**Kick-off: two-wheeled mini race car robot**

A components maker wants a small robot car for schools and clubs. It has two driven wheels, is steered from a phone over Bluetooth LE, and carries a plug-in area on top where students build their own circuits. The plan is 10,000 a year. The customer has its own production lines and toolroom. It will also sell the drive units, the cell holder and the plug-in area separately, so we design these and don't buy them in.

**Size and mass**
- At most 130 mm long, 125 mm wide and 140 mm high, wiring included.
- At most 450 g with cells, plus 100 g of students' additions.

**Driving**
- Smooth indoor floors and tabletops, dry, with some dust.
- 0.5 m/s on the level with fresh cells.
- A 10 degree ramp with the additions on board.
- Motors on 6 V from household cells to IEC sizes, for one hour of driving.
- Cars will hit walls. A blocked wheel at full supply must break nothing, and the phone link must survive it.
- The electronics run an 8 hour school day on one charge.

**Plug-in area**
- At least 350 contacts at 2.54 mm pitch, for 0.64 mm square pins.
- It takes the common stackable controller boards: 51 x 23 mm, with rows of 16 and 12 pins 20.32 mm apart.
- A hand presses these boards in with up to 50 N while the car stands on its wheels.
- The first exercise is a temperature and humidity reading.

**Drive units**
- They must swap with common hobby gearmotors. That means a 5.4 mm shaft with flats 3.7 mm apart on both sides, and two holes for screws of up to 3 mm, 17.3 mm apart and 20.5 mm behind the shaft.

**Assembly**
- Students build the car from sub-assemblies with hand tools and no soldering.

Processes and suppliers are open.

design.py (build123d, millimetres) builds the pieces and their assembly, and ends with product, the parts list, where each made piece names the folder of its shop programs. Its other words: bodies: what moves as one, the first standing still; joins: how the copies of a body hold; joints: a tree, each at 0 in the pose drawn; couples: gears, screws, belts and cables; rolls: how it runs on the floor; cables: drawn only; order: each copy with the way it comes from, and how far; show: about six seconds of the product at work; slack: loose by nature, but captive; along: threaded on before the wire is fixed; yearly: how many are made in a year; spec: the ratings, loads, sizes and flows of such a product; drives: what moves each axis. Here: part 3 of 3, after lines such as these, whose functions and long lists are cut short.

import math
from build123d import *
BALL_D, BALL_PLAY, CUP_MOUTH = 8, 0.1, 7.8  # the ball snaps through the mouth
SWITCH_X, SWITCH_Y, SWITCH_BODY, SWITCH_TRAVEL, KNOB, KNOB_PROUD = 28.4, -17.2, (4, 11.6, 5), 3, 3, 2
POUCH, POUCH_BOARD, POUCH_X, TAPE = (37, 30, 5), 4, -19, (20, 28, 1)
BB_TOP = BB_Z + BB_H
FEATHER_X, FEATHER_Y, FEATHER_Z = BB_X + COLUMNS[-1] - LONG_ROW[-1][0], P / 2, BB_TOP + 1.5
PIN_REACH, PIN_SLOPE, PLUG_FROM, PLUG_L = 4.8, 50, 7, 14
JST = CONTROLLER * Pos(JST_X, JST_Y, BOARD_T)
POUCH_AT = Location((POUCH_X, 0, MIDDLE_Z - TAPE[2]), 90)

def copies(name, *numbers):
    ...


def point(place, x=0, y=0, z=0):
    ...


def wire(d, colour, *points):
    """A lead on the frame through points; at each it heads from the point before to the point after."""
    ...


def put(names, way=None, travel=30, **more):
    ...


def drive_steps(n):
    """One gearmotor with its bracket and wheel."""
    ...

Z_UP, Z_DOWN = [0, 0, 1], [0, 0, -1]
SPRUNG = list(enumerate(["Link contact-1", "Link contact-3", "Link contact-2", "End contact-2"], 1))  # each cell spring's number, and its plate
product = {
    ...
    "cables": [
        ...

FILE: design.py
        *[wire(1.2, colour, point(JST, side, 8, 2.4), point(JST, side, 13, 3.5), (-14 + side, 25, 85 + side / 2), (-26 + side, 30 + side, 80), (-39 + side, 35 + side / 2, 71), (-40 + side, 35 + side / 2, 56),
               (-39 + side, 35 + side / 2, 42), (-37 + side, 26, 34 - side), (-35, 12, 31 - side), (-35, -4, 31 - side), (-38.5, -11, 34 - side), (-37.5, -16, 37.5 - side),
               point(POUCH_AT, (POUCH_BOARD - POUCH[0]) / 2, POUCH[1] / 2 - 0.5, -2.2 - side)) for side, colour in ((1, "#e8553c"), (-1, "black"))],
    ],
    "order": [
        *drive_steps(1), *drive_steps(2),
        {"group": "caster", "steps": [put(["Caster cup-1"]), put(["Caster post-1"], Z_UP, 10), put(["Caster ball-1"], Z_DOWN, 12)]},
        {"group": "middle deck", "steps": [put(["Deck-2"]), put(copies("Standoff", 3, 4, 5, 6), Z_UP), put(copies("Deck screw", 3, 4, 5, 6), Z_DOWN, 10),
                                           put(["Cell tape-1"], Z_DOWN), put(["Logic cell-1", "Cell protection-1"], Z_DOWN)]},
        *[{"group": f"contact {n}", "steps": [put([plate]), put([f"Cell spring-{n}"], [1 if n % 2 else -1, 0, 0], 10)]} for n, plate in SPRUNG],
        {"group": "battery box", "steps": [
            put(["Battery case-1"]), put(["Switch body-1", "Switch knob-1"], Z_DOWN), put(["End contact-1"], Z_DOWN),
            *[put([f"@contact {n}"], Z_DOWN) for n, _ in SPRUNG], put(["Fuse-1"], Z_DOWN), put(["Lead tie-1"], Z_DOWN),
            put(copies("AA cell", 1, 2, 3, 4), Z_DOWN), put(["Battery lid-1"], Z_DOWN), put(["Lid screw-1"], Z_DOWN),
            put(copies("Bumper", 1, 2, 3, 4), Z_UP), put(["Offcut-1"], Z_DOWN)]},
        {"group": "breadboard", "steps": [put(["Breadboard-1"]), put(copies("Contact clip", *range(1, 61)) + copies("Rail strip", 1, 2, 3, 4), Z_DOWN, 10), put(["Backing-1"], Z_DOWN, 10)]},
        {"group": "controller", "steps": [put(["Controller-1"]), put(["Long socket-1", "Long socket legs-1"], Z_UP), put(["Short socket-1", "Short socket legs-1"], Z_UP), put(["Cell socket-1"], Z_UP)]},
        {"group": "driver", "steps": [put(["Driver-1"]), put(["Long header-1", "Long header pins-1"], Z_DOWN), put(["Short header-1", "Short header pins-1"], Z_DOWN), put(["Solder-1"], Z_UP, 5),
                                      *[put([f"Terminal block-{n}", f"Terminal clamps-{n}"], Z_UP) for n in range(1, 6)]]},
        {"group": "sensor", "steps": [put(["Sensor-1"]), put(["Sensor header-1", "Sensor header pins-1"], Z_DOWN)]},
        put(["Deck-1"]), put(copies("Standoff", 1, 2), Z_UP), put(copies("Deck screw", 1, 2), Z_DOWN, 10),
        put(["@caster"], Z_DOWN, 15), put(["Nut-1"], Z_UP, 10),
        put(["@drive 1"], Z_UP, 50), put(["@drive 2"], Z_UP, 50),
        put(["@middle deck"], Z_UP, 40), put(copies("Deck screw", 7, 8), Z_UP, 10),
        put(["@battery box"], Z_UP), put(["Deck-3"], Z_UP), put(copies("Deck screw", 9, 10, 11, 12), Z_UP, 10),
        put(["@breadboard"], Z_UP), put(["@controller"], Z_UP), put(["@driver"], Z_UP), put(["@sensor"], Z_UP),
        *[put([f"Bent pins-{n}", f"Bent pin bar-{n}"], [1, 0, 0], 15) for n in (1, 2)],
        put(copies("Terminal screw", *range(1, 11)), Z_UP, 8),
        put(copies("Motor plug", 1, 2), [math.cos(math.radians(PIN_SLOPE)), 0, -math.sin(math.radians(PIN_SLOPE))], 6),
        put(["Cell plug-1"], [0, 1, 0], 12),
        put(copies("Square jumper plug", 1, 2, 3, 4), Z_UP), put(copies("Round jumper plug", 1, 2, 3), Z_UP), put(["Round jumper plug-4"], Z_UP),
    ],
    "show": [
        {"move": {"motor switch": SWITCH_TRAVEL}, "seconds": 0.6},
        {"light": True, "seconds": 0.4},
        *[{"move": {"roll": run, "caster.turn": round(math.degrees(2 * run / BALL_D))}, "seconds": seconds} for run, seconds in ((250, 1.8), (-120, 2.2), (0, 1.2))],
    ],
    # Loads: a hand that presses the boards into the breadboard, and each motor stalled
    "spec": {"grams": 385, "size": [None, 109, None], "volts": 6,
             "loads": [{"on": "Breadboard-1", "newtons": 50, "way": Z_DOWN, "at": [FEATHER_X, 0, BB_TOP]}, *[{"joint": f"{side} wheel", "newton_metres": 0.08} for side in ("left", "right")]]},
}
